We're bidding on a framework tender from the purchasing group of the public broadcasters and city venues. They own LED screen cabinets and need a beam that can either hang one column from a truss or carry one on the ground, never both at once. They'd take about 1,000 a year. Crews change from town to town and work outdoors in rain, grit and gloves, without power.

A cabinet is 500 mm wide, 69 deep and 13 kg, with its weight acting 26 behind the LED face. Hung: twelve cabinets (156 kg) from one truss point with an opening of at least 50 mm, and five times that without breaking. The top cabinet must catch by itself when its locks are raised, release with one finger at 25 N or less, and never release while it hangs. Stacked: five cabinets (65 kg), the first no more than 170 mm up on a level floor, with at least 25 mm of levelling that still works under the full stack. Crews must see side-to-side level before and after the first cabinet goes on. Complete mass: 5.15 kg at most. Stay within the column's width, leave room for columns angled 10° either way, don't touch the outermost LEDs and don't cover any picture.

Fixed sizes, from the column's centre and back from the LED face: cabinet pins, 14 across and 14 high, at ±111.5/40 and ±69/31, with matching holes underneath. Two locks at ±130.5/51.5: a coned 14 mm head on an 8 mm stem, plain for 20 below the head. Clamped, the head's underside is 32.5 above the cabinet; unclamped, it rises 2.5 more. The customer's ground base and braces keep a stack upright; the base bolts to our back with four M10s at ±82.5, 23.5 and 61 above our underside. Their screwed plates join the columns and back up the hang.

**Design reasoning**

**One hanging point, 25.5 mm ahead of the locks**

Twelve cabinets weigh 1,530 N. For the column to hang plumb, the eye has to stand over its weight, 26 mm behind the LED face. The locks are 51.5 behind it, so the column tries to swing its front down and pivots on its back edge, 69 behind. The two locks together carry 1,530 × 43/17.5 = 3,760 N, or 1.88 kN each, not the 0.77 kN of an even share. At each lock the back edge pushes up with 1,115 N. These are my design loads; the test case is five times as much.

Stacked, the load is small: 640 N of cabinets and at most 50 N of beam, so 345 N a foot.

Both jobs need a flat seating face, one above and one below, so the eye and feet must come off. A flat plate has both faces but no room for lock heads that end more than 32.5 mm above the lower one. A channel open at the back gives easy access, but its top flange would hang on the front wall alone. The eye is 23.5 mm from the middle of that wall: 1,530 × 23.5 = 36 N m, on a 100 mm strip of 5 mm wall (417 mm³), is 86 MPa. Five times that is 430 MPa, which 6061-T6 doesn't have. So I close the section and cut windows where hands and parts must go in.

The beam is a hollow 6061-T6 extrusion, 90 deep and 102 high, with 12 mm top and floor, a 5 mm screen wall and a 10 mm window wall at the back. Bending along its length is 765 N × 130.5 mm = 100 N m, only about 2 MPa in the flanges. Local bending sets the walls. Beside a lock the floor sees 1,115 × 17.5 = 19.5 N m; on the 60 mm under the catch, less its 14.5 mm hole, that is 18 MPa. Where the side windows leave the floor hanging on the screen wall, 765 × 23.5 = 18 N m on the same 100 mm strip gives 43 MPa, or 216 at five times.

At 1,000 a year a die for the section makes sense: it brings both rebates, 6 by 3, that keep the beam off the outermost LEDs, and the 2 mm thickening behind the rear level. Sawing and milling do the rest.

The length is 412. At 10° the backs of two neighbours close by about 16 mm. At 480, square ends would clear by 4, too little for a hand or a joining plate, and mitred ones would add 0.5 kg of metal that carries nothing. Sawn square at 412, just past the foot blocks, the beam keeps about 72 mm of gap. A stacked cabinet overhangs each end by 44 mm; hung, it reaches 119.5 past its locks under a greater load.

The eye is a bought forged collar eye, M24, with a 58 mm ring. Tapped into the top wall it would have four turns of thread. Instead it passes through into a 36 mm nut block of 7075-T6 that bears on the wall's underside. Three countersunk M6 screws only keep the block from turning or falling.

**Catching a lock and refusing to let go**

A cross pin needs a second hand and gets lost. A pivoting hook would catch by itself, but puts 9.4 kN through its pivot in the test. I choose a sliding jaw that sits on solid metal: the load passes from head to jaw, spacer and floor by plain contact, and no screw carries the cabinet.

The jaw is a C45 fork, hardened, with an 8.4 mm throat. The rising head pushes it aside along a 35° ramp, and two springs snap it under the head. The head bears on about 62 mm² behind and beside the stem: 1,880/62 = 30 MPa. It settles 1.5 mm into a 15 mm seat whose mouth is only 10.4 wide, so a hanging head blocks the jaw until the lock is unclamped and lifted.

That costs height. The head must rise 1.5 to clear the seat, and the jaw can lift another 0.5 to the housing's roof. Of the lock's 2.5 mm, 0.5 remains for tolerances.

Travel is 11 mm, which brings the jaw's opening 7.5 past the lock axis for a head radius of 7. Each spring gives 0.45 N/mm. Compressed from 36 to 27 mm and then to 16, the pair pushes 8 N shut and 18 N open. A laser-cut steel slide carries springs, jaw and a red moulded thumb tab, and sees only finger and spring forces. The tab stays 3 mm inside the window wall, out of the way of knocks.

Spacer and housing are milled, since the jaw's channel and the slideway need close fits at 2,000 sets a year. Two M4 screws close each receiver on the bench, where it can be tried with a lock. It is 60 wide and 46 high and goes in through a window of 66 by 50.5.

**Feet that turn under the stack**

A threaded block below the floor would foul the hung cabinet and add its 35 mm to the height. I put it inside, held by four M4 screws from below. They take the foot's push: 345/4 = 86 N each on average, but 160 N in the front two, since the stack's weight stands 12 mm ahead of the feet. That is about 18 MPa. Two steel spindles would weigh 0.69 kg. Hard-anodised aluminium saves 0.69 × (1 − 2.7/7.85) = 0.45 kg, but in an aluminium block it could seize under a full stack and in grit, so the block is milled from acetal. Each M4 has 10 mm of thread in it, about 63 mm² in shear: 160/63 = 2.5 MPa.

Ball-jointed feet suit rough floors, but two in a line let the beam tip forwards or back. I make each 82 mm cone rigid on its spindle. The front of the rim is 29 mm ahead of the cabinet's weight, so one cabinet alone is held by 128 N × 29 mm = 3.7 N m until the ground base is on. Ten newtons half a metre up would beat that, so the base must be bolted on before the first cabinet. The beam's back is to say so, laser-marked in the anodising above both side windows: BOLT ON GROUND BASE BEFORE FIRST CABINET.

The spindle is M24 × 2. Its lead angle of 1.6° keeps it from unwinding. From its normal position, with the beam's underside 48 mm up, it goes 10 mm in, until its hexagon meets the floor, and 20 out with the block's thread still full. A 6 mm key turns it from above. Once a cabinet covers that hole, a 32 mm spanner does. Rim friction is about 345 × 0.3 × 40 mm = 4 N m; with the thread I expect 5. The cone is glass-filled nylon, moulded onto the spindle's knurled and grooved tail.

Four turned stainless pins locate the first cabinet. Holes under them take a hung cabinet's pins. Two bought spirit levels lie along the beam: one in the top face, one in the back, which stays visible under a stack. There are no cables.

**Putting it together**

The nut block goes in through the centre window and the foot blocks through the ends. The closed receivers follow, with dowels and two M5 screws from below. Then come pins, levels, feet and eye. Taking out the M5 screws frees a receiver for cleaning.

**Against the brief**

The eye's lock, the plates' fastening and the warning on the beam's back aren't in the model that follows yet, and they hold up its release.

- Twelve hung, five times without breaking: the stresses worked out above allow it, but they leave out bending in the jaw's fork, which overhangs its ramp; to be tested by proof load and to destruction.
- Five stacked: met, at 345 N a foot; the acetal threads see 2.5 MPa and shear at roughly 50.
- 5.15 kg complete: not shown yet. I estimate 5.06 kg, of which the beam is 3.1. The 0.09 left has to cover the extrusion's tolerance, the eye's lock and whatever the plates' fastening adds. Once those are drawn the sum must be done again and a sample weighed; any excess has to come out of the beam's walls. Rigged, it is about 4.7 kg without feet and 4.2 without eye.
- Truss opening of 50: met; 56 is clear above the collar.
- Catches by itself: to be tested. I estimate a 17 to 20 N push at each lock with greased faces, more if they run dry, and the 0.5 mm height margin needs checking on real cabinets.
- Release at 25 N: to be tested. The springs take 18, which leaves 7 for friction.
- No release while hanging: met by the seat. The catch has no second latch; the customer's plates are the backup.
- Plates to back up the hang: missed. Where they fasten to the beam is still to be agreed. The beam must give them a fastening that holds the whole column; whether its four M10s, free in a hang, can do it has to be worked out and proof-loaded.
- First cabinet at 170 or less: met, at 150 in the normal position; with the feet fully out it is 170, with nothing to spare.
- 25 mm of levelling: met, with 30.
- Levelling under the stack: to be tested, with grit in the acetal thread. The last few millimetres inward need a thin spanner.
- Level visible before and after: met, side to side only. Front-to-back lean is left to the base and braces.
- Column width and 10°: met. The feet are widest, at 453 of the 500, and at 10° neighbouring rims stay about 40 apart.
- LEDs and picture: met. The eye can stand 22 mm ahead of the LED face and the foot rims stand 3, but above and below the picture.
- Pins, locks and M10 bolts: met on size.
- Rain and grit: to be tested. Metal parts are anodised, plated or stainless, and the jaw's channel is open behind the jaw, towards the screen wall, so that dirt can leave.
- Gloves, no power: everything is worked by hand. Reaching the 28.5 by 16 thumb tab through its window has to be tried in work gloves.

Two more things to watch. The web between foot hole and screw counterbore is only 2.1 mm, and 1.6 at the hole's chamfered mouth. And the eye must be tightened onto its collar at every rigging, never backed off to suit a shackle. Care alone won't see to that: the eye needs a lock that closes only with the collar down. How it holds the eye at whatever angle the thread stops it, and still lets it come off for a stack, has to be worked out.

design.py (build123d, millimetres) builds the pieces and their assembly, and ends with product, the parts list, where each made piece names the folder of its shop programs. Its other words: bodies: what moves as one, the first standing still; joins: how the copies of a body hold; joints: a tree, each at 0 in the pose drawn; lifted: off the floor for this move; stops: copies that meet at the end of a range; springs: their two ends; order: each copy with the way it comes from, and how far; show: about six seconds of the product at work; set: formed after fitting; comes_out: pulls right out; carries: the load of its use; yearly: how many are made in a year; spec: the ratings, loads, sizes and flows of such a product; drives: what moves each axis.

FILE: design.py
"""Hanging and stacking beam for one 500 mm column of rental LED cabinets."""

import math

from build123d import *


SIDES = (-1, 1)
ON_BASE = (Align.CENTER, Align.CENTER, Align.MIN)
HANGING = (Align.CENTER, Align.CENTER, Align.MAX)
PITCH = {3: 0.5, 4: 0.7, 5: 0.8, 6: 1, 8: 1.25, 10: 1.5, 24: 3}  # ISO 261 coarse
TAP_DRILL = {3: 2.5, 4: 3.3, 5: 4.2, 6: 5, 8: 6.8, 10: 8.5, 24: 21}
CLEARANCE = {3: 3.4, 4: 4.5, 5: 5.5, 6: 6.6, 24: 25}
CAP_HEAD = {4: (7, 3), 5: (8.5, 4)}  # ISO 4762: head, key
DRILL_POINT = 140
EDGE, SMALL_EDGE, THREAD_MOUTH = 1, 0.5, 0.2

# Beam: the window wall faces the crew (-y), the screen wall lies in line with the LEDs (+y)
LENGTH, DEPTH, HEIGHT = 412, 90, 102
BEAM_Z = 48
FLANGE, WINDOW_WALL, SCREEN_WALL, INNER_R = 12, 10, 5, 3
LEVEL_STRIP = 2  # thickens the window wall above its windows, behind the sunk level
REBATE_W, REBATE_H = 6, 3  # keeps both seating faces off the outermost LEDs
END_NOTCH = 7
CENTRE_WINDOW, SIDE_WINDOW, WINDOW_R = (110, 66), (66, 50.5), 7
GROOVE_X, GROOVE_W, GROOVE_L, GROOVE_DEPTH, POCKET_R = 51, 13, 77.5, 5.5, 3.5
CONNECTOR_THREAD, CONNECTOR_X, CONNECTOR_Z = 10, 82.5, (23.5, 61)  # M10 for the ground base connector
KEY_HOLE = 14  # lets the hex key down to the spindle
ENTRY_HOLE = 14.5  # for the cabinet's locating pins and lock heads, taken as 14 mm
COUNTERBORE, COUNTERBORE_DEPTH = {4: 7.5, 5: 9.2}, 6  # for the cap screws that go in from below

# Eye bolt and nut block
EYE_Y, EYE_THREAD, EYE_SHANK = 19, 24, 58  # ISO 261 M24; a long-shank pattern with a wider eye than DIN 580
EYE_OUTER, EYE_SECTION, EYE_CENTRE = 96, 19, 46
EYE_COLLAR, EYE_COLLAR_TOP, EYE_COLLAR_H, EYE_RIM = 45, 40, 19, 2.5
NUT_H, NUT_NOSE, NUT_NOSE_W, NUT_BACK, NUT_FLANK = 36, 33, 12, 17.5, 30  # a triangle with cut corners
NUT_SCREW, NUT_SCREW_L, NUT_TAPPED = 6, 25, 16  # ISO 7046 M6
COUNTERSINK, NUT_SCREW_SUNK = 13.2, 0.3  # the heads lie below the face on which the eye's collar seats
NUT_SCREWS = [(0, -27), (21.5, 9.5), (-21.5, 9.5)]

# Locating pins
PINS = [(s * x, y) for x, y in ((111.5, 5), (69, 14)) for s in SIDES]
PIN_D, PIN_H, PIN_LAND, PIN_TIP, PIN_TIP_R = 14, 14, 6.5, 6.5, 1
PIN_FLATS, PIN_FLATS_Z = 11, 6
PIN_THREAD, PIN_TAIL, PIN_RELIEF, PIN_RELIEF_W = 8, 12, 6.2, 2.5  # M8 tail

# Spirit levels
LEVEL_L, LEVEL_W, LEVEL_EAR, LEVEL_R = 56, 11, 4, 4
LEVEL_SCREW, LEVEL_SCREW_L, LEVEL_SCREW_X, WASHER_T = 3, 8, 22, 0.5
VIAL_D, VIAL_L, VIAL_Z, VIAL_OPEN, VIAL_CAP = 8, 30, 4.4, 25, 4
LEVEL_POCKET, LEVEL_DEPTH = (58, 14), 9
TOP_LEVEL, WALL_LEVEL_Z, WALL_POCKET_TOP = (100, -25), 81.5, 89.5
LEVEL_LEDGE = 2.5  # the wall's level is pushed up against this ledge, milled parallel to the seating faces

# Levelling feet: each cone is rigid on its spindle. A key from above turns them under the bare beam, a spanner from the side under a stack
FOOT_X, FOOT_Y = 185.5, 7
FOOT_OUT = 20  # levelling travel outward
BLOCK_W, BLOCK_H, BLOCK_CORNER = 34, 35, 1.5
BLOCK_SCREW, BLOCK_SCREW_L, BLOCK_TAPPED = 4, 16, 12  # M4 cap screws from below
BLOCK_SCREWS = [(a * 13, b * 13) for a in SIDES for b in SIDES]
SPINDLE_D, SPINDLE_PITCH = 24, 2  # ISO 261 M24 x 2, self-locking
SPINDLE_TOP, SPINDLE_CHAMFER, NECK_D, NECK_W = 86, 1.5, 21, 4  # height above the cone, and the thread's relief
HEX_AF, HEX_H = 31.75, 6  # stock hexagon bar, for an ISO 691 spanner of 32 mm
SOCKET_AF, SOCKET_L, SOCKET_DRILLED = 6.1, 9, 12  # socket for an ISO 2936 key of 6 mm
ANCHOR_D, ANCHOR_L, ANCHOR_GROOVE, ANCHOR_END = 16, 18, 13, 3  # knurled and grooved tail, moulded into the cone
CONE_D, CONE_TOP_D, CONE_H, CONE_RIM, CONE_R = 82, 63, 32, 11, 1.5
CONE_WALL, RIBS, RIB_T, RIB_SHORT, DRAFT = 3, 8, 1.6, 1, 1  # the ribs stop short of the floor, so that it stands on its rim

# Lock receivers, for a cabinet lock with a coned head of 14 on a stem of 8 that is plain for 20 under the head and rises 2.5 past its clamped height
LOCK_X, LOCK_Y = 130.5, -6.5
RECEIVER_L, RECEIVER_W, RECEIVER_R, SPACER_H, HOUSING_H = 60, 42, 6, 19, 8
HOUSING_SCREW, HOUSING_SCREW_L = 4, 20  # M4 cap screws close the receiver on the bench
HOUSING_SCREWS = [(s * 24.5, 0) for s in SIDES]
RECEIVER_SCREW, RECEIVER_SCREW_L, RECEIVER_TAPPED = 5, 16, 12  # M5 cap screws through the beam's floor
RECEIVER_SCREWS = [(s * 16.5, -6.5) for s in SIDES]
DOWELS = [(s * 24.5, -14) for s in SIDES]  # two in each hole of the spacer: one for the housing, one for the floor
DOWEL_D, DOWEL_L, DOWEL_OUT, DOWEL_TIGHT, DOWEL_SLIP, DOWEL_BLIND = 4, 10, 3, 3.97, 4.1, 4
PIN_ROOM, PIN_ROOM_DEPTH = 10, 4  # clears the tip of a hung cabinet's locating pin
TRAVEL = 11
JAW_W, JAW_H, JAW_FRONT, JAW_BACK, JAW_PLAY = 22, 19, -15, 10, 0.2
THROAT, THROAT_Y = 8.4, 1  # parallel slot for the stem: the head bears behind it and on both sides, to 4.7 past its axis
SEAT_D, SEAT_DEPTH = 15, 1.5  # a hanging head lies in the seat and blocks the jaw until it is lifted out
BOSS_Y, BOSS_W, BOSS_L, BOSS_H = 1, 19, 17, 3.2  # holds the seat, and keys the jaw into the slide
RAMP_W, RAMP_H, RAMP_ANGLE, RAMP_Y = 16, 15, 35, -1  # the rising head pushes the jaw back along this ramp
CHANNEL_DEPTH, CHANNEL_R = 16, 3.5  # the jaw's greased channel, open at the back for grit and rain
SLIDE_T, TONGUE_W, TONGUE_Y, TONGUE_H, BEND_R = 3.04, 17, -33, 24.5, 4.6
SLIDE_W, SLIDE_R, SLIDE_PLAY, YOKE_W, YOKE_PLAY, SPIGOT_W, ROOT_R = 39, 3, 0.3, 24, 0.3, 3, 0.5
WAY_L, WAY_H, WAY_R, TONGUE_NOTCH = 36, 3.5, 2.5, 7.5  # greased slideway; the notch clears the tongue's bend at full travel
SPRING_X, SPRING_D, SPRING_WIRE, SPRING_COILS, SPRING_FITTED, SPRING_FREE, SPRING_ROOM = 16, 6, 0.6, 16, 27, 36, 6.4  # 8 N shut and 18 N open for the pair
ROOF_GROOVE_W, ROOF_GROOVE_R = 9, 1.7  # leaves each spring a flat seat on the slideway's end wall
TAB_W, TAB_H, TAB_T, TAB_R, TAB_SHOULDER, TAB_Z = 28.5, 16, 3, 3, 3.5, 11
TAB_FACE, STUD_D, STUD_HOLE, STUD_HEAD, STUD_HEAD_H = 2.2, 2.9, 3.5, 5.2, 1.2  # heat-staked studs
STUDS = [(s * 3.5, 18) for s in SIDES]

# Places that follow from the sizes
FRONT = -DEPTH / 2
TOP_Z, FLOOR_Z = BEAM_Z + HEIGHT, BEAM_Z + FLANGE
SLIDE_Z = FLOOR_Z + SPACER_H
NECK_TOP = HEX_H + NECK_W
HEX_CORNERS = HEX_AF / math.cos(math.radians(30))
FEET = [(s * FOOT_X, FOOT_Y) for s in SIDES]
LOCKS = [(s * LOCK_X, LOCK_Y) for s in SIDES]
WINDOWS = [(0, *CENTRE_WINDOW), *[(x, *SIDE_WINDOW) for x, _ in LOCKS]]
CONNECTOR_HOLES = [(s * CONNECTOR_X, z) for s in SIDES for z in CONNECTOR_Z]
NUT_SCREW_HOLES = [(x, EYE_Y + y) for x, y in NUT_SCREWS]
BLOCK_SCREW_HOLES = [(x + a, y + b) for x, y in FEET for a, b in BLOCK_SCREWS]
RECEIVER_SCREW_HOLES = [(x + a, y + b) for x, y in LOCKS for a, b in RECEIVER_SCREWS]
HOUSING_SCREW_HOLES = [(x + a, y + b) for x, y in LOCKS for a, b in HOUSING_SCREWS]
DOWEL_HOLES = [(x + a, y + b) for x, y in LOCKS for a, b in DOWELS]
TOP_LEVEL_HOLES = [(TOP_LEVEL[0] + s * LEVEL_SCREW_X, TOP_LEVEL[1]) for s in SIDES]
WALL_LEVEL_HOLES = [(s * LEVEL_SCREW_X, WALL_LEVEL_Z) for s in SIDES]
PIN_ROOMS = [(s * (LOCK_X - PINS[1][0]), PINS[1][1] - LOCK_Y) for s in SIDES]
WAY_W, TONGUE_SLOT = SLIDE_W + 2 * SLIDE_PLAY, TONGUE_W + 2 * (ROOT_R + SLIDE_PLAY)
SPRING_Y, SPRING_Z = WAY_L / 2 - SPRING_FITTED, SLIDE_T / 2
SPRING_GROOVES = [(s * SPRING_X, SPRING_Y + SPRING_FITTED / 2) for s in SIDES]
SPRING_GROOVE_L = SPRING_FITTED + WAY_R
ROOF_GROOVES = [(x, y - EDGE / 2, ROOF_GROOVE_W, SPRING_FITTED + EDGE, ROOF_GROOVE_R) for x, y in SPRING_GROOVES]
NOTCH_DEPTH = WINDOW_WALL + LEVEL_STRIP + INNER_R
UNDERSIDE_SCREWS = {BLOCK_SCREW: BLOCK_SCREW_HOLES, RECEIVER_SCREW: RECEIVER_SCREW_HOLES}


def tan(degrees):
    return math.tan(math.radians(degrees))


def point_length(diameter):
    """Length of a drill's point."""
    return diameter / 2 / tan(DRILL_POINT / 2)


def drilled_depth(thread, tapped):
    """Depth of the tap drill under a blind thread."""
    return tapped + 3 * PITCH[thread]


def oblong(x, y, length, width, radius=0):
    """Corners of a rectangle about x, y, anticlockwise, each with its radius."""
    return [(x + a * length / 2, y + b * width / 2, radius) for a, b in ((-1, -1), (1, -1), (1, 1), (-1, 1))]


def symmetric(half):
    """A whole outline from its right half."""
    return [*half, *[(-x, *rest) for x, *rest in reversed(half)]]


def outline(corners, plane=Plane.XY):
    """A sketch through corners (x, y) or (x, y, radius)."""
    with BuildSketch(plane) as sketch:
        Polygon(*[c[:2] for c in corners], align=None)
        for x, y, radius in (c for c in corners if len(c) > 2 and c[2]):
            fillet(sketch.vertices().sort_by_distance((x, y, 0))[0], radius)
    return sketch.sketch


def open_slot(y, width, plane=Plane.XY):
    """A sketch of a slot that ends round about y and runs out through the jaw's front."""
    with BuildSketch(plane) as sketch:
        SlotCenterPoint((0, y + JAW_FRONT), (0, y), width)
    return sketch.sketch


def cut_pocket(face, x, y, length, width, radius, depth, edge=0):
    """A round-cornered pocket into a face of the part in hand, with a chamfered mouth."""
    extrude(outline(oblong(x, y, length, width, radius), face), -depth, mode=Mode.SUBTRACT)
    if edge:
        mouth = outline(oblong(x, y, length + 2 * edge, width + 2 * edge, radius + edge), face)
        loft([mouth, outline(oblong(x, y, length, width, radius), face.offset(-edge))], ruled=True, mode=Mode.SUBTRACT)


def cut_holes(face, places, diameter, depth, edge=0, point=False):
    """Holes into a face of the part in hand, with a chamfered mouth and a flat or pointed end."""
    r = diameter / 2
    with Locations(*[face.location * Pos(x, y) for x, y in places]):
        Cylinder(r, depth, align=HANGING, mode=Mode.SUBTRACT)
        if edge:
            Cone(r, r + edge, edge, align=HANGING, mode=Mode.SUBTRACT)
        if point:
            with Locations((0, 0, -depth)):
                Cone(0, r, point_length(diameter), align=HANGING, mode=Mode.SUBTRACT)


def cut_blind_threads(face, places, thread, tapped):
    cut_holes(face, places, thread, tapped)
    cut_holes(face, places, TAP_DRILL[thread], drilled_depth(thread, tapped), point=True)


def cut_cross_recess(z, span, depth):
    """ISO 4757 cross recess in a screw head."""
    arm = [(-span / 2, z), (-span / 8, z - depth), (span / 8, z - depth), (span / 2, z)]
    for plane in (Plane.XZ, Plane.YZ):
        extrude(outline(arm, plane), span / 10, both=True, mode=Mode.SUBTRACT)


UNDERSIDE = Plane((0, 0, 0), x_dir=(-1, 0, 0), z_dir=(0, 0, -1))

# Outlines, anticlockwise
BEAM_SECTION = [
    (FRONT, EDGE), (FRONT + EDGE, 0), (DEPTH / 2 - REBATE_W, 0), (DEPTH / 2 - REBATE_W, REBATE_H), (DEPTH / 2, REBATE_H),
    (DEPTH / 2, HEIGHT - REBATE_H), (DEPTH / 2 - REBATE_W, HEIGHT - REBATE_H), (DEPTH / 2 - REBATE_W, HEIGHT),
    (FRONT + EDGE, HEIGHT), (FRONT, HEIGHT - EDGE)]
BEAM_VOID = [
    (FRONT + WINDOW_WALL, FLANGE, INNER_R), (DEPTH / 2 - SCREEN_WALL, FLANGE, INNER_R), (DEPTH / 2 - SCREEN_WALL, HEIGHT - FLANGE, INNER_R),
    (FRONT + WINDOW_WALL + LEVEL_STRIP, HEIGHT - FLANGE, INNER_R), (FRONT + WINDOW_WALL + LEVEL_STRIP, FLANGE + CENTRE_WINDOW[1]),
    (FRONT + WINDOW_WALL, FLANGE + CENTRE_WINDOW[1] - LEVEL_STRIP)]
BEAM_PLAN = oblong(0, 0, LENGTH, DEPTH)
END_MOUTH = (-SCREEN_WALL, 0, DEPTH, HEIGHT - 2 * FLANGE, INNER_R)
END_NOTCHES = [(s * (LENGTH / 2 - END_NOTCH + 1.5 * WINDOW_R), HEIGHT / 2, 3 * WINDOW_R, HEIGHT - 2 * FLANGE, WINDOW_R) for s in SIDES]
WALL_POCKET = (0, WALL_POCKET_TOP - LEVEL_POCKET[1] / 2 - POCKET_R / 2, LEVEL_POCKET[0], LEVEL_POCKET[1] + POCKET_R, POCKET_R)
LEVEL_SEAT = (0, WALL_LEVEL_Z - POCKET_R / 2, LEVEL_POCKET[0], LEVEL_W + POCKET_R, POCKET_R)
GROOVE_MOUTHS = [(s * GROOVE_X, HEIGHT, GROOVE_W, 2 * GROOVE_DEPTH, SMALL_EDGE) for s in SIDES]
GROOVES = [(s * GROOVE_X, FRONT + (GROOVE_L - GROOVE_W / 2) / 2, GROOVE_W, GROOVE_L + GROOVE_W / 2, POCKET_R) for s in SIDES]
NUT_WIDEST_Y = NUT_BACK - NUT_NOSE_W * math.cos(math.radians(NUT_FLANK))
NUT_HALF_W = NUT_NOSE_W / 2 + (NUT_NOSE + NUT_WIDEST_Y) * tan(NUT_FLANK)
NUT_OUTLINE = symmetric([(NUT_NOSE_W / 2, -NUT_NOSE), (NUT_HALF_W, NUT_WIDEST_Y), (NUT_HALF_W - NUT_NOSE_W / 2, NUT_BACK)])
BLOCK_OUTLINE = symmetric([
    (BLOCK_W / 2 - BLOCK_CORNER, -BLOCK_W / 2), (BLOCK_W / 2, BLOCK_CORNER - BLOCK_W / 2),
    (BLOCK_W / 2, BLOCK_W / 2 - BLOCK_CORNER), (BLOCK_W / 2 - BLOCK_CORNER, BLOCK_W / 2)])
RECEIVER_OUTLINE = oblong(0, 0, RECEIVER_L, RECEIVER_W, RECEIVER_R)
JAW_OUTLINE = symmetric([(JAW_W / 2, JAW_FRONT, EDGE), (JAW_W / 2, JAW_BACK, EDGE)])
BOSS_OUTLINE = oblong(0, BOSS_Y, BOSS_W, BOSS_L, EDGE)
YOKE_OPENING = symmetric([
    (SEAT_D / 2, -TRAVEL - SEAT_D / 2, ENTRY_HOLE / 2), (SEAT_D / 2, BOSS_Y - (BOSS_L + YOKE_PLAY) / 2),
    *oblong(0, BOSS_Y, BOSS_W + YOKE_PLAY, BOSS_L + YOKE_PLAY, EDGE)[1:3]])
RAMP_TOP_Y = RAMP_Y - RAMP_H * tan(RAMP_ANGLE)
CHANNEL = (0, CHANNEL_R, JAW_W + 2 * JAW_PLAY, WAY_L + 2 * CHANNEL_R, CHANNEL_R)
SLIDEWAY = (0, 0, WAY_W, WAY_L, WAY_R)
TONGUE_WAY = (0, -RECEIVER_W / 2, TONGUE_SLOT, 2 * TONGUE_NOTCH, WAY_R)
YOKE_WAY = (0, WAY_L / 2, YOKE_W + 2 * SLIDE_PLAY, RECEIVER_W - WAY_L + 2 * (WAY_R + EDGE), WAY_R)
TAB_OUTLINE = symmetric([(TONGUE_W / 2 + EDGE, TAB_Z), (TAB_W / 2, TAB_Z + TAB_SHOULDER, TAB_R), (TAB_W / 2, TAB_Z + TAB_H, TAB_R)])


def slide_outline(tongue_end, tip_r=0):
    """The slide's plate, with its tongue as far as y = tongue_end. Two spigots carry the springs, and their tips end the travel."""
    tip, outer, inner = WAY_L / 2 - TRAVEL, SPRING_X + SPIGOT_W / 2, SPRING_X - SPIGOT_W / 2
    return symmetric([
        (TONGUE_W / 2, tongue_end, tip_r), (TONGUE_W / 2, -WAY_L / 2, ROOT_R), (SLIDE_W / 2, -WAY_L / 2, SLIDE_R), (SLIDE_W / 2, SPRING_Y),
        (outer, SPRING_Y), (outer, tip, EDGE), (inner, tip, EDGE), (inner, SPRING_Y), (YOKE_W / 2, SPRING_Y, ROOT_R), (YOKE_W / 2, YOKE_W / 2, SLIDE_R)])


def make_beam():
    top, wall = Plane.XY.offset(HEIGHT), Plane.XZ.offset(-FRONT)
    with BuildPart() as beam:
        extrude(outline(BEAM_PLAN), HEIGHT)
        levels = beam.edges().group_by(Axis.Z)
        chamfer((levels[0] + levels[-1]).filter_by(Axis.X, reverse=True), SMALL_EDGE)
        extrude(outline(BEAM_SECTION, Plane.YZ), LENGTH, both=True, mode=Mode.INTERSECT)
        extrude(outline(BEAM_VOID, Plane.YZ), LENGTH, both=True, mode=Mode.SUBTRACT)
        for s in SIDES:
            end = Plane((s * LENGTH / 2, 0, HEIGHT / 2), x_dir=(0, 1, 0), z_dir=(s, 0, 0))
            cut_pocket(end, *END_MOUTH, SMALL_EDGE, SMALL_EDGE)
        # Window wall
        for x, width, height in WINDOWS:
            cut_pocket(wall, x, FLANGE + height / 2, width, height, WINDOW_R, WINDOW_WALL + INNER_R, EDGE)
        for notch in END_NOTCHES:
            cut_pocket(wall, *notch, NOTCH_DEPTH, SMALL_EDGE)
        cut_pocket(wall, *WALL_POCKET, LEVEL_DEPTH - LEVEL_LEDGE, EDGE)
        cut_pocket(wall, *LEVEL_SEAT, LEVEL_DEPTH)
        cut_holes(wall, CONNECTOR_HOLES, CONNECTOR_THREAD, WINDOW_WALL, THREAD_MOUTH)
        cut_holes(wall, WALL_LEVEL_HOLES, LEVEL_SCREW, WINDOW_WALL + LEVEL_STRIP)
        # Top wall
        for groove, mouth in zip(GROOVES, GROOVE_MOUTHS):
            cut_pocket(top, *groove, GROOVE_DEPTH, EDGE)
            cut_pocket(wall, *mouth, EDGE, EDGE)
        cut_pocket(top, *TOP_LEVEL, *LEVEL_POCKET, POCKET_R, LEVEL_DEPTH, EDGE)
        cut_holes(top, TOP_LEVEL_HOLES, LEVEL_SCREW, FLANGE)
        cut_holes(top, FEET, KEY_HOLE, FLANGE, SMALL_EDGE)
        cut_holes(top, PINS, PIN_THREAD, FLANGE, THREAD_MOUTH)
        cut_holes(top, [(0, EYE_Y)], CLEARANCE[EYE_THREAD], FLANGE, EDGE)
        cut_holes(top, NUT_SCREW_HOLES, CLEARANCE[NUT_SCREW], FLANGE, (COUNTERSINK - CLEARANCE[NUT_SCREW]) / 2)
        # Floor: pin holes, and the entries and screw holes
        cut_holes(UNDERSIDE, PINS, ENTRY_HOLE, FLANGE, SMALL_EDGE)
        cut_holes(UNDERSIDE, LOCKS, ENTRY_HOLE, FLANGE, EDGE)
        cut_holes(UNDERSIDE, FEET, CLEARANCE[SPINDLE_D], FLANGE, SMALL_EDGE)
        for thread, places in UNDERSIDE_SCREWS.items():
            cut_holes(UNDERSIDE, places, CLEARANCE[thread], FLANGE)
            cut_holes(UNDERSIDE, places, COUNTERBORE[thread], COUNTERBORE_DEPTH)
        cut_holes(UNDERSIDE, DOWEL_HOLES, DOWEL_SLIP, FLANGE, SMALL_EDGE)
    return beam.part


def make_nut_block():
    top = Plane.XY.offset(NUT_H)
    with BuildPart() as block:
        extrude(outline(NUT_OUTLINE), NUT_H)
        for face in (top, UNDERSIDE):
            cut_holes(face, [(0, 0)], EYE_THREAD, NUT_H, SMALL_EDGE)
        cut_blind_threads(top, NUT_SCREWS, NUT_SCREW, NUT_TAPPED)
    return block.part


def make_locating_pin():
    tail, relief = PIN_THREAD / 2, PIN_RELIEF / 2
    with BuildPart() as pin:
        revolve(outline([
            (0, -PIN_TAIL), (tail - EDGE, -PIN_TAIL), (tail, EDGE - PIN_TAIL), (tail, -PIN_RELIEF_W), (relief, -PIN_RELIEF_W), (relief, 0),
            (PIN_D / 2, 0), (PIN_D / 2, PIN_LAND), (PIN_TIP / 2, PIN_H, PIN_TIP_R), (0, PIN_H)], Plane.XZ))
        for s in SIDES:
            cut_pocket(Plane.XY.offset(PIN_H), s * (PIN_FLATS + PIN_D) / 2, 0, PIN_D, PIN_D, 0, PIN_H - PIN_FLATS_Z)
    return pin.part


def make_foot_block():
    with BuildPart() as block:
        extrude(outline(BLOCK_OUTLINE), BLOCK_H)
        for face in (Plane.XY.offset(BLOCK_H), UNDERSIDE):
            cut_holes(face, [(0, 0)], SPINDLE_D, BLOCK_H, SMALL_EDGE)
        cut_blind_threads(UNDERSIDE, BLOCK_SCREWS, BLOCK_SCREW, BLOCK_TAPPED)
    return block.part


def make_spindle():
    """A solid M24 x 2 levelling screw. Its origin is the face of the hexagon that bears on the cone."""
    r, neck, corner, anchor, groove = SPINDLE_D / 2, NECK_D / 2, HEX_CORNERS / 2, ANCHOR_D / 2, ANCHOR_GROOVE / 2
    top, groove_z = Plane.XY.offset(SPINDLE_TOP), ANCHOR_END - ANCHOR_L
    with BuildPart() as spindle:
        revolve(outline([
            (0, -ANCHOR_L), (anchor - EDGE, -ANCHOR_L), (anchor, EDGE - ANCHOR_L), (anchor, groove_z), (groove, groove_z),
            (groove, groove_z + NECK_W), (anchor, groove_z + NECK_W), (anchor, 0), (corner + EDGE, 0), (corner + EDGE, HEX_H - EDGE - SPINDLE_CHAMFER),
            (corner - SPINDLE_CHAMFER, HEX_H), (neck, HEX_H), (neck, NECK_TOP), (r, NECK_TOP), (r, SPINDLE_TOP - SPINDLE_CHAMFER),
            (r - SPINDLE_CHAMFER, SPINDLE_TOP), (0, SPINDLE_TOP)], Plane.XZ))
        with BuildSketch():
            RegularPolygon(corner, 6)
        extrude(amount=SPINDLE_TOP, both=True, mode=Mode.INTERSECT)
        cut_holes(top, [(0, 0)], SOCKET_AF, SOCKET_DRILLED, EDGE, point=True)
        with BuildSketch(top):
            RegularPolygon(SOCKET_AF / 2, 6, major_radius=False)
        extrude(amount=-SOCKET_L, mode=Mode.SUBTRACT)
    return spindle.part


def make_foot_cone(moulded_on=True):
    """A ribbed shell whose hub is moulded round the spindle's tail. Its origin is the middle of its top face."""
    r, rim = CONE_D / 2, CONE_D / 2 - CONE_RIM * tan(DRAFT)
    lean = (rim - CONE_TOP_D / 2) / (CONE_H - CONE_RIM)
    knee, ribs, base = CONE_RIM - CONE_H, RIB_SHORT - CONE_H, -ANCHOR_L - CONE_WALL
    hub = ANCHOR_D / 2 + CONE_WALL
    with BuildPart(mode=Mode.PRIVATE) as room:
        revolve(outline([
            (hub, ribs), (r - CONE_WALL, ribs), (rim - CONE_WALL, knee), (CONE_TOP_D / 2 - CONE_WALL * (1 - lean), -CONE_WALL, CONE_R),
            (hub + CONE_H * tan(0.6 * DRAFT), -CONE_WALL, CONE_R)], Plane.XZ))
        rib = symmetric([(RIB_T / 2, -CONE_H), (RIB_T / 2 + CONE_H * tan(0.6 * DRAFT), 0)])
        for k in range(RIBS // 2):
            extrude(outline(rib, Plane.XZ.rotated((0, 0, (k + 0.5) * 360 / RIBS))), r, both=True, mode=Mode.SUBTRACT)
        flanks = room.faces().filter_by(GeomType.PLANE).filter_by(Axis.Z, reverse=True)
        fillet(flanks.edges().filter_by_position(Axis.Z, ribs + SMALL_EDGE, 0), CONE_WALL / 4)
        revolve(outline([(0, ribs), (ANCHOR_D / 2 + (base - ribs) * tan(DRAFT), ribs), (ANCHOR_D / 2, base, EDGE), (0, base)], Plane.XZ))
        with Locations((0, 0, ribs)):
            Cylinder(r - CONE_WALL, RIB_SHORT, align=HANGING)
    with BuildPart() as cone:
        revolve(outline([(0, -CONE_H), (r, -CONE_H), (rim, knee), (CONE_TOP_D / 2, 0, CONE_R), (0, 0)], Plane.XZ))
        add(room.part, mode=Mode.SUBTRACT)
        if moulded_on:
            add(make_spindle(), mode=Mode.SUBTRACT)
    return cone.part


def make_receiver_spacer():
    top = Plane.XY.offset(SPACER_H)
    with BuildPart() as spacer:
        extrude(outline(RECEIVER_OUTLINE), SPACER_H)
        cut_pocket(top, *CHANNEL, CHANNEL_DEPTH, SMALL_EDGE)
        cut_holes(UNDERSIDE, [(0, 0)], ENTRY_HOLE, SPACER_H, SMALL_EDGE)
        cut_holes(UNDERSIDE, PIN_ROOMS, PIN_ROOM, PIN_ROOM_DEPTH, point=True)
        cut_holes(UNDERSIDE, HOUSING_SCREWS, CLEARANCE[HOUSING_SCREW], SPACER_H)
        cut_holes(UNDERSIDE, HOUSING_SCREWS, COUNTERBORE[HOUSING_SCREW], COUNTERBORE_DEPTH)
        cut_blind_threads(UNDERSIDE, RECEIVER_SCREWS, RECEIVER_SCREW, RECEIVER_TAPPED)
        for face in (top, UNDERSIDE):
            cut_holes(face, DOWELS, DOWEL_TIGHT, SPACER_H, SMALL_EDGE)
        for x, y in SPRING_GROOVES:
            cut_pocket(top, x, y, SPRING_ROOM, SPRING_GROOVE_L, WAY_R, SPRING_ROOM / 2 - SPRING_Z)
    return spacer.part


def make_receiver_housing():
    with BuildPart() as housing:
        extrude(outline(RECEIVER_OUTLINE), HOUSING_H)
        cut_holes(UNDERSIDE, HOUSING_SCREWS, HOUSING_SCREW, HOUSING_H)
        # Slideway, spring grooves and room for the lock's head
        cut_pocket(UNDERSIDE, *SLIDEWAY, WAY_H, SMALL_EDGE)
        for groove in ROOF_GROOVES:
            cut_pocket(UNDERSIDE, *groove, SPRING_ROOM / 2 + SPRING_Z, SMALL_EDGE)
        cut_pocket(UNDERSIDE, *YOKE_WAY, WAY_H)
        cut_pocket(UNDERSIDE, *TONGUE_WAY, HOUSING_H)
        cut_holes(UNDERSIDE, [(0, 0)], ENTRY_HOLE, HOUSING_H)
        cut_holes(UNDERSIDE, DOWELS, DOWEL_SLIP, DOWEL_BLIND, SMALL_EDGE, point=True)
    return housing.part


def make_catch_jaw():
    """A hardened fork that carries the lock's head, with a ramp under its throat and a seat in its boss. Its origin is on the lock axis, at its base."""
    top = Plane.XY.offset(JAW_H)
    with BuildPart() as jaw:
        extrude(outline(JAW_OUTLINE), JAW_H - BOSS_H)
        chamfer(jaw.edges().group_by(Axis.Z)[0], SMALL_EDGE)
        extrude(outline(BOSS_OUTLINE, top), -BOSS_H)
        cut_holes(top, [(0, 0)], SEAT_D, SEAT_DEPTH)
        loft([open_slot(RAMP_Y, RAMP_W), open_slot(RAMP_TOP_Y, RAMP_W, Plane.XY.offset(RAMP_H))], ruled=True, mode=Mode.SUBTRACT)
        extrude(open_slot(RAMP_TOP_Y, RAMP_W, top), RAMP_H - JAW_H, mode=Mode.SUBTRACT)
        extrude(open_slot(THROAT_Y, THROAT), JAW_H, mode=Mode.SUBTRACT)
    return jaw.part


def make_catch_slide():
    """A yoke round the jaw's boss, whose tongue turns up to carry the thumb tab. It bears only the finger and the springs."""
    inner, root = TONGUE_Y + SLIDE_T, -RECEIVER_W / 2
    with BuildPart() as slide:
        extrude(outline(slide_outline(root)), SLIDE_T)
        extrude(outline([
            (root, 0), (root, SLIDE_T), (inner, SLIDE_T, BEND_R), (inner, TONGUE_H), (TONGUE_Y, TONGUE_H),
            (TONGUE_Y, 0, BEND_R + SLIDE_T)], Plane.YZ), TONGUE_W / 2, both=True)
        fillet(slide.edges().filter_by(Axis.Y).group_by(Axis.Z)[-1], EDGE)
        extrude(outline(YOKE_OPENING), SLIDE_T, mode=Mode.SUBTRACT)
        cut_holes(Plane.XZ.offset(-TONGUE_Y), STUDS, STUD_HOLE, SLIDE_T)
    return slide.part


def make_thumb_tab(staked=True):
    """Its origin is on the face that lies on the tongue, level with the slide's underside. Unstaked, the studs are straight."""
    back = Plane.XZ.offset(TAB_FACE - TAB_T)
    with BuildPart() as tab:
        extrude(outline(TAB_OUTLINE, back), TAB_T)
        extrude(outline(oblong(0, TONGUE_H / 2, TONGUE_W + 2 * SLIDE_PLAY, TONGUE_H + 2 * SLIDE_PLAY, EDGE), back), TAB_T - TAB_FACE, mode=Mode.SUBTRACT)
        with BuildSketch(Plane.XZ):
            with Locations(*STUDS):
                Circle(STUD_D / 2)
        extrude(amount=-SLIDE_T)
        end = STUD_HEAD if staked else STUD_D
        with BuildSketch(Plane.XZ.offset(-SLIDE_T)):
            with Locations(*STUDS):
                Circle(end / 2)
        extrude(amount=-STUD_HEAD_H * (STUD_HEAD / end) ** 2)
    return tab.part


def make_catch_spring():
    with BuildPart() as spring:
        Cylinder(SPRING_D / 2, SPRING_FITTED, align=ON_BASE)
        Hole(SPRING_D / 2 - SPRING_WIRE)
    return spring.part


def make_eye_bolt():
    """Forged M24 collar eye bolt. Its origin is the seating face."""
    r = EYE_THREAD / 2
    with BuildPart() as eye:
        with Locations((0, 0, EYE_CENTRE)):
            Torus((EYE_OUTER - EYE_SECTION) / 2, EYE_SECTION / 2, rotation=(0, 90, 0))
        split(bisect_by=Plane.XY.offset(EDGE))
        revolve(outline([
            (0, -EYE_SHANK), (r - EDGE, -EYE_SHANK), (r, EDGE - EYE_SHANK), (r, 0), (EYE_COLLAR / 2, 0), (EYE_COLLAR / 2, EYE_RIM),
            (EYE_COLLAR_TOP / 2, EYE_COLLAR_H, EYE_RIM), (0, EYE_COLLAR_H)], Plane.XZ))
    return eye.part


def make_level_holder():
    with BuildPart() as holder:
        extrude(outline(oblong(0, 0, LEVEL_L, LEVEL_W, LEVEL_R)), LEVEL_EAR)
        cap = symmetric([(LEVEL_W / 2, 0), (LEVEL_W / 2, 2 * VIAL_Z, VIAL_Z)])
        for s in SIDES:
            extrude(outline(cap, Plane.YZ.offset(s * VIAL_OPEN / 2)), s * VIAL_CAP)
        add(make_level_vial(), mode=Mode.SUBTRACT)
        cut_holes(UNDERSIDE, [(s * LEVEL_SCREW_X, 0) for s in SIDES], CLEARANCE[LEVEL_SCREW], LEVEL_EAR)
    return holder.part


def make_level_vial():
    with BuildPart() as vial:
        with Locations((0, 0, VIAL_Z)):
            Cylinder(VIAL_D / 2, VIAL_L, rotation=(0, 90, 0))
    return vial.part


def make_cap_screw(thread, length):
    """ISO 4762."""
    (head, key), head_h = CAP_HEAD[thread], thread
    with BuildPart() as screw:
        Cylinder(head / 2, head_h, align=ON_BASE)
        Cylinder(thread / 2, length, align=HANGING)
        with BuildSketch(Plane.XY.offset(head_h)):
            RegularPolygon(key / 2, 6, major_radius=False)
        extrude(amount=-head_h / 2, mode=Mode.SUBTRACT)
    return screw.part


def make_nut_block_screw():
    """ISO 7046 M6, countersunk with a cross recess."""
    r, head_r, head_h = NUT_SCREW / 2, 11.3 / 2, 3.3
    with BuildPart() as screw:
        revolve(outline([(0, -NUT_SCREW_L), (r, -NUT_SCREW_L), (r, -head_h), (head_r, head_r - r - head_h), (head_r, 0), (0, 0)], Plane.XZ))
        cut_cross_recess(0, 6.8, 3.5)
    return screw.part


def make_level_screw():
    """ISO 7045 M3."""
    head, head_h = 5.6, 2.4
    with BuildPart() as screw:
        Cylinder(head / 2, head_h, align=ON_BASE)
        fillet(screw.edges().sort_by(Axis.Z)[-1], EDGE)
        Cylinder(LEVEL_SCREW / 2, LEVEL_SCREW_L, align=HANGING)
        cut_cross_recess(head_h, 3, 1.8)
    return screw.part


def make_level_washer():
    """ISO 7089 M3."""
    outer, bore = 7, 3.2
    with BuildPart() as washer:
        Cylinder(outer / 2, WASHER_T, align=ON_BASE)
        Hole(bore / 2)
    return washer.part


def make_dowel():
    """ISO 2338."""
    with BuildPart() as dowel:
        Cylinder(DOWEL_D / 2, DOWEL_L, align=ON_BASE)
        chamfer(dowel.edges().filter_by(GeomType.CIRCLE), SMALL_EDGE)
    return dowel.part


LEVELS = [Location((*TOP_LEVEL, TOP_Z - LEVEL_DEPTH)), Location((0, FRONT + LEVEL_DEPTH, BEAM_Z + WALL_LEVEL_Z), (90, 0, 0))]
LEVEL_EARS = [level * Location((s * LEVEL_SCREW_X, 0, LEVEL_EAR)) for level in LEVELS for s in SIDES]
SPRING_SEATS = [(x + s * SPRING_X, y + SPRING_Y, SLIDE_Z + SPRING_Z) for x, y in LOCKS for s in SIDES]

if __name__ == "__main__":
    pin, foot_block, spindle, cone = make_locating_pin(), make_foot_block(), make_spindle(), make_foot_cone()
    spacer, housing, dowel = make_receiver_spacer(), make_receiver_housing(), make_dowel()
    jaw, slide, tab, spring = make_catch_jaw(), make_catch_slide(), make_thumb_tab(), make_catch_spring()
    holder, vial, level_screw, washer = make_level_holder(), make_level_vial(), make_level_screw(), make_level_washer()
    nut_screw, housing_screw = make_nut_block_screw(), make_cap_screw(HOUSING_SCREW, HOUSING_SCREW_L)
    block_screw, receiver_screw = make_cap_screw(BLOCK_SCREW, BLOCK_SCREW_L), make_cap_screw(RECEIVER_SCREW, RECEIVER_SCREW_L)
    assembly = Compound(children=[
        Location((0, 0, BEAM_Z)) * make_beam(),  # Beam-1
        Location((0, EYE_Y, TOP_Z)) * make_eye_bolt(),  # Eye bolt-1
        Location((0, EYE_Y, TOP_Z - FLANGE - NUT_H)) * make_nut_block(),  # Nut block-1
        *[Location((x, y, TOP_Z - NUT_SCREW_SUNK)) * nut_screw for x, y in NUT_SCREW_HOLES],  # Nut block screw
        *[Location((x, y, TOP_Z)) * pin for x, y in PINS],  # Locating pin
        *[Location((x, y, FLOOR_Z)) * foot_block for x, y in FEET],  # Foot block
        *[Location((x, y, BEAM_Z + COUNTERBORE_DEPTH), (180, 0, 0)) * block_screw for x, y in BLOCK_SCREW_HOLES],  # Foot block screw
        *[Location((x, y, CONE_H)) * spindle for x, y in FEET],  # Spindle
        *[Location((x, y, CONE_H)) * cone for x, y in FEET],  # Foot cone
        *[Location((x, y, FLOOR_Z)) * spacer for x, y in LOCKS],  # Receiver spacer
        *[Location((x, y, SLIDE_Z)) * housing for x, y in LOCKS],  # Receiver housing
        *[Location((x, y, FLOOR_Z + COUNTERBORE_DEPTH), (180, 0, 0)) * housing_screw for x, y in HOUSING_SCREW_HOLES],  # Housing screw
        *[Location((x, y, SLIDE_Z - CHANNEL_DEPTH)) * jaw for x, y in LOCKS],  # Catch jaw
        *[Location((x, y, SLIDE_Z)) * slide for x, y in LOCKS],  # Catch slide
        *[Location((x, y + TONGUE_Y, SLIDE_Z)) * tab for x, y in LOCKS],  # Thumb tab
        *[Location(seat, (-90, 0, 0)) * spring for seat in SPRING_SEATS],  # Catch spring
        *[Location((x, y, z)) * dowel for z in (SLIDE_Z + DOWEL_OUT - DOWEL_L, FLOOR_Z - DOWEL_OUT) for x, y in DOWEL_HOLES],  # Dowel
        *[Location((x, y, BEAM_Z + COUNTERBORE_DEPTH), (180, 0, 0)) * receiver_screw for x, y in RECEIVER_SCREW_HOLES],  # Receiver screw
        *[place * holder for place in LEVELS],  # Level holder
        *[place * vial for place in LEVELS],  # Level vial
        *[place * washer for place in LEVEL_EARS],  # Level washer
        *[place * Location((0, 0, WASHER_T)) * level_screw for place in LEVEL_EARS],  # Level screw
    ])


def copies(piece, *numbers):
    return [f"{piece}-{n}" for n in numbers]


def feet_at(degrees):
    return {"left foot": degrees, "right foot": degrees}


UP, DOWN, TO_CREW, TO_SCREEN = [0, 0, 1], [0, 0, -1], [0, -1, 0], [0, 1, 0]
ENDS = [(1, "left", -1), (2, "right", 1)]
GREY = "#8f9aa8"
SPIRIT_LEVEL = "screw-on spirit level 56 x 11 x 9, holes 44 apart"
FOOT_DEGREES = 360 / SPINDLE_PITCH  # for each millimetre
FOOT_HOME = (BEAM_Z - CONE_H - HEX_H) * FOOT_DEGREES
FOOT_OFF = (FLOOR_Z - CONE_H - SPINDLE_TOP) * FOOT_DEGREES
EYE_OFF = 360 * EYE_SHANK / PITCH[EYE_THREAD]
HUNG_N, STACKED_N = 1530, 640  # twelve and five cabinets of 13 kg
CABINET_DEPTH = 69
HEEL_Y = DEPTH / 2 - CABINET_DEPTH
LOCKS_N = round(HUNG_N * (EYE_Y - HEEL_Y) / (LOCK_Y - HEEL_Y))  # the eye stands ahead of the locks, and levers them about the cabinet's back edge

product = {
    "name": "Hanging and stacking beam for rental LED cabinets",
    "yearly": 1000,
    "pieces": {
        "Beam": {"folder": "beam", "material": "aluminium 6061-T6", "finish": f"{GREY} anodised aluminium", "threads": [
            {"male": False, "d": PIN_THREAD, "pitch": PITCH[PIN_THREAD], "from": [x, y, HEIGHT], "to": [x, y, HEIGHT - FLANGE]} for x, y in PINS]},
        "Nut block": {"folder": "nut_block", "material": "aluminium 7075-T6", "finish": f"{GREY} anodised aluminium"},
        "Locating pin": {"folder": "locating_pin", "material": "stainless steel 303", "finish": f"{GREY} stainless steel", "threads": [
            {"male": True, "d": PIN_THREAD, "pitch": PITCH[PIN_THREAD], "from": [0, 0, -PIN_RELIEF_W], "to": [0, 0, -PIN_TAIL]}]},
        "Foot block": {"folder": "foot_block", "material": "POM", "finish": f"{GREY} plastic", "threads": [
            {"male": False, "d": SPINDLE_D, "pitch": SPINDLE_PITCH, "from": [0, 0, 0], "to": [0, 0, BLOCK_H]}]},
        "Spindle": {"folder": "spindle", "material": "aluminium 6061-T6", "finish": f"{GREY} anodised aluminium", "threads": [
            {"male": True, "d": SPINDLE_D, "pitch": SPINDLE_PITCH, "from": [0, 0, NECK_TOP], "to": [0, 0, SPINDLE_TOP]}]},
        "Foot cone": {"folder": "foot_cone", "material": "PA6-GF30", "finish": f"{GREY} plastic"},
        "Receiver spacer": {"folder": "receiver_spacer", "material": "aluminium 6061-T6", "finish": f"{GREY} anodised aluminium"},
        "Receiver housing": {"folder": "receiver_housing", "material": "aluminium 7075-T6", "finish": "#454545 anodised aluminium"},
        "Catch jaw": {"folder": "catch_jaw", "material": "steel C45", "finish": "zinc steel"},
        "Catch slide": {"folder": "catch_slide", "material": "mild steel S235", "finish": "#d98a0c zinc steel"},
        "Thumb tab": {"folder": "thumb_tab", "material": "PA6-GF30", "finish": "#d80404 plastic", "set": True},
        "Catch spring": {"folder": "catch_spring", "material": "stainless steel 304", "finish": "stainless steel"},
        "Eye bolt": {"bought": f"forged long-shank collar eye bolt M{EYE_THREAD} x {EYE_SHANK}", "material": "steel", "finish": f"{GREY} zinc steel", "grams": 865, "threads": [
            {"male": True, "d": EYE_THREAD, "pitch": PITCH[EYE_THREAD], "from": [0, 0, 0], "to": [0, 0, -EYE_SHANK]}]},
        "Nut block screw": {"bought": "ISO 7046 countersunk screw M6 x 25, cross recess", "material": "steel", "finish": "zinc steel", "grams": 6, "threads": [
            {"male": True, "d": NUT_SCREW, "pitch": PITCH[NUT_SCREW], "from": [0, 0, -NUT_SCREW], "to": [0, 0, -NUT_SCREW_L]}]},
        "Foot block screw": {"bought": f"ISO4762 M{BLOCK_SCREW}x{BLOCK_SCREW_L}", "finish": "zinc steel"},
        "Housing screw": {"bought": f"ISO4762 M{HOUSING_SCREW}x{HOUSING_SCREW_L}", "finish": "zinc steel"},
        "Receiver screw": {"bought": f"ISO4762 M{RECEIVER_SCREW}x{RECEIVER_SCREW_L}", "finish": "zinc steel"},
        "Dowel": {"bought": f"ISO2338 {DOWEL_D}x{DOWEL_L}", "finish": "stainless steel"},
        "Level holder": {"bought": SPIRIT_LEVEL, "material": "ABS", "finish": "#9c9ea6 plastic", "grams": 2},
        "Level vial": {"bought": SPIRIT_LEVEL, "material": "acrylic", "finish": "#0ee00e plastic", "grams": 2},
        "Level washer": {"bought": f"ISO7089 M{LEVEL_SCREW}", "finish": "#303234 zinc steel"},
        "Level screw": {"bought": f"ISO7045 M{LEVEL_SCREW}x{LEVEL_SCREW_L}", "finish": "#6a6c70 zinc steel"},
    },
    "bodies": {
        "beam": ["Beam-1"],
        "eye": ["Eye bolt-1"],
        **{f"{end} spindle": [f"Spindle-{n}", f"Foot cone-{n}"] for n, end, _ in ENDS},
        **{f"{end} slide": [f"Catch slide-{n}", f"Thumb tab-{n}", f"Catch jaw-{n}"] for n, end, _ in ENDS},
    },
    "joins": [  # screws that clamp metal and the locating pins also take a removable threadlocker; the level screws go in dry, and so do those in the foot blocks, whose plastic threads are tapped tight; the eye is tightened onto its collar at each rigging
        *[[f"Foot cone-{n}", f"Spindle-{n}", "overmould"] for n in (1, 2)],
        *[[f"Thumb tab-{n}", f"Catch slide-{n}", "stake"] for n in (1, 2)],
        *[[f"Dowel-{k}", f"Receiver spacer-{n}", "press"] for n in (1, 2) for k in (2 * n - 1, 2 * n, 2 * n + 3, 2 * n + 4)],
    ],
    "joints": [
        # The beam is lifted only to take a foot off; in levelling the cone turns on the floor and the beam rises
        *[{"name": f"{end} foot", "type": "screw", "on": "beam", "moves": f"{end} spindle", "at": [s * FOOT_X, FOOT_Y, FLOOR_Z], "axis": UP,
           "pitch": SPINDLE_PITCH, "range": [FOOT_OFF, FOOT_HOME], "comes_out": True, "lifted": True} for _, end, s in ENDS],
        *[{"name": f"{end} catch", "type": "slide", "on": "beam", "moves": f"{end} slide", "at": [s * LOCK_X, LOCK_Y, SLIDE_Z + SPRING_Z],
           "axis": TO_SCREEN, "range": [0, TRAVEL]} for _, end, s in ENDS],
        {"name": "eye", "type": "screw", "on": "beam", "moves": "eye", "at": [0, EYE_Y, TOP_Z], "axis": UP,
         "pitch": PITCH[EYE_THREAD], "range": [0, EYE_OFF], "comes_out": True},
    ],
    "drives": [],  # every axis is worked by hand: the beam has no motor, supply, board or cable
    "stops": [
        *[{"joint": f"{end} catch", "at": at, "between": [f"Catch slide-{n}", f"Receiver housing-{n}"]} for n, end, _ in ENDS for at in (0, TRAVEL)],
        *[{"joint": f"{end} foot", "at": FOOT_HOME, "between": [f"Spindle-{n}", "Beam-1"]} for n, end, _ in ENDS],
        {"joint": "eye", "at": 0, "between": ["Eye bolt-1", "Beam-1"]},
    ],
    "springs": [{"copy": f"Catch spring-{k + 1}", "from": [f"{ENDS[k // 2][1]} slide", [x, y, z]], "to": ["beam", [x, y + SPRING_FITTED, z]]}
                for k, (x, y, z) in enumerate(SPRING_SEATS)],
    "order": [
        {"put": ["Beam-1"]},
        {"put": ["Nut block-1"], "path": [[0, 0, -20], [0, -100, 0]]},
        {"put": copies("Nut block screw", 1, 2, 3), "from": UP, "travel": 30},
        *[{"put": [f"Foot block-{n}"], "from": [s, 0, 0], "travel": 80} for n, _, s in ENDS],
        {"put": copies("Foot block screw", *range(1, 9)), "from": DOWN, "travel": 30},
        *[step for n, end, _ in ENDS for step in (
            {"group": f"{end} catch", "steps": [
                {"put": [f"Catch slide-{n}"]},
                {"put": [f"Thumb tab-{n}"], "from": TO_CREW, "travel": 15},
                {"put": copies("Catch spring", 2 * n - 1, 2 * n), "from": TO_SCREEN, "travel": 30}]},
            {"group": f"{end} spacer", "steps": [
                {"put": [f"Receiver spacer-{n}"]},
                {"put": copies("Dowel", 2 * n - 1, 2 * n), "from": UP, "travel": 15}]},
            {"group": f"{end} receiver", "steps": [  # built upside down and screwed shut, so that it is tried and handled as one unit
                {"put": [f"Receiver housing-{n}"]},
                {"put": [f"@{end} catch"], "from": DOWN, "travel": 35},
                {"put": [f"Catch jaw-{n}"], "from": DOWN, "travel": 15},
                {"put": [f"@{end} spacer"], "from": DOWN, "travel": 25},
                {"put": copies("Housing screw", 2 * n - 1, 2 * n), "from": DOWN, "travel": 30}]},
            {"put": [f"@{end} receiver"], "path": [[0, 0, 2.5], [0, -70, 0]]},
            {"put": copies("Receiver screw", 2 * n - 1, 2 * n), "from": DOWN, "travel": 30},  # tightened once the dowels are in
            {"put": copies("Dowel", 2 * n + 3, 2 * n + 4), "from": DOWN, "travel": 25})],
        {"put": copies("Locating pin", 1, 2, 3, 4), "from": UP, "travel": 20},
        *[{"put": put, "from": way, "travel": 20} for n, way in ((1, UP), (2, TO_CREW)) for put in (
            [f"Level holder-{n}", f"Level vial-{n}"], copies("Level washer", 2 * n - 1, 2 * n), copies("Level screw", 2 * n - 1, 2 * n))],
        *[step for n, end, _ in ENDS for step in (
            {"group": f"{end} foot", "steps": [
                {"put": [f"Spindle-{n}"]},
                {"put": [f"Foot cone-{n}"], "from": DOWN, "travel": 25}]},
            {"put": [f"@{end} foot"], "from": DOWN, "travel": 80})],
        {"put": ["Eye bolt-1"], "from": UP, "travel": 75},
    ],
    "show": [
        {"move": {"left catch": TRAVEL, "right catch": TRAVEL}, "seconds": 0.8},
        {"move": {"left catch": 0, "right catch": 0}, "seconds": 0.4},
        {"move": {"eye": EYE_OFF}, "seconds": 1.2},
        {"move": feet_at(FOOT_HOME), "seconds": 0.9},
        {"move": feet_at(-FOOT_OUT * FOOT_DEGREES), "seconds": 1.5},
        {"move": {**feet_at(0), "eye": 0}, "seconds": 1.3},
    ],
    # Stacked, a ground base and braces keep the wall upright. Hung, the feet are off, screwed lock plates must back up the catches (their fastening is still open),
    # and the load leaves by the eye. Never both
    "carries": [{"on": ["Beam-1"], "newtons": STACKED_N}, {"on": copies("Catch jaw", 1, 2), "newtons": LOCKS_N}],
    "spec": {
        "size": [2 * FOOT_X + CONE_D, None, None],  # the feet stand out past the beam's ends
        "grams": 5150,
        "mates": [["Beam-1", f"M{CONNECTOR_THREAD}"]],
        "loads": [{"on": "Eye bolt-1", "newtons": HUNG_N, "way": UP, "at": [0, EYE_Y, TOP_Z + EYE_CENTRE + EYE_OUTER / 2 - EYE_SECTION]}],
        "work": [{"drive": f"{end} catch", "by": "finger", "out": f"{end} catch", "travel": TRAVEL} for _, end, _ in ENDS],
    },
}
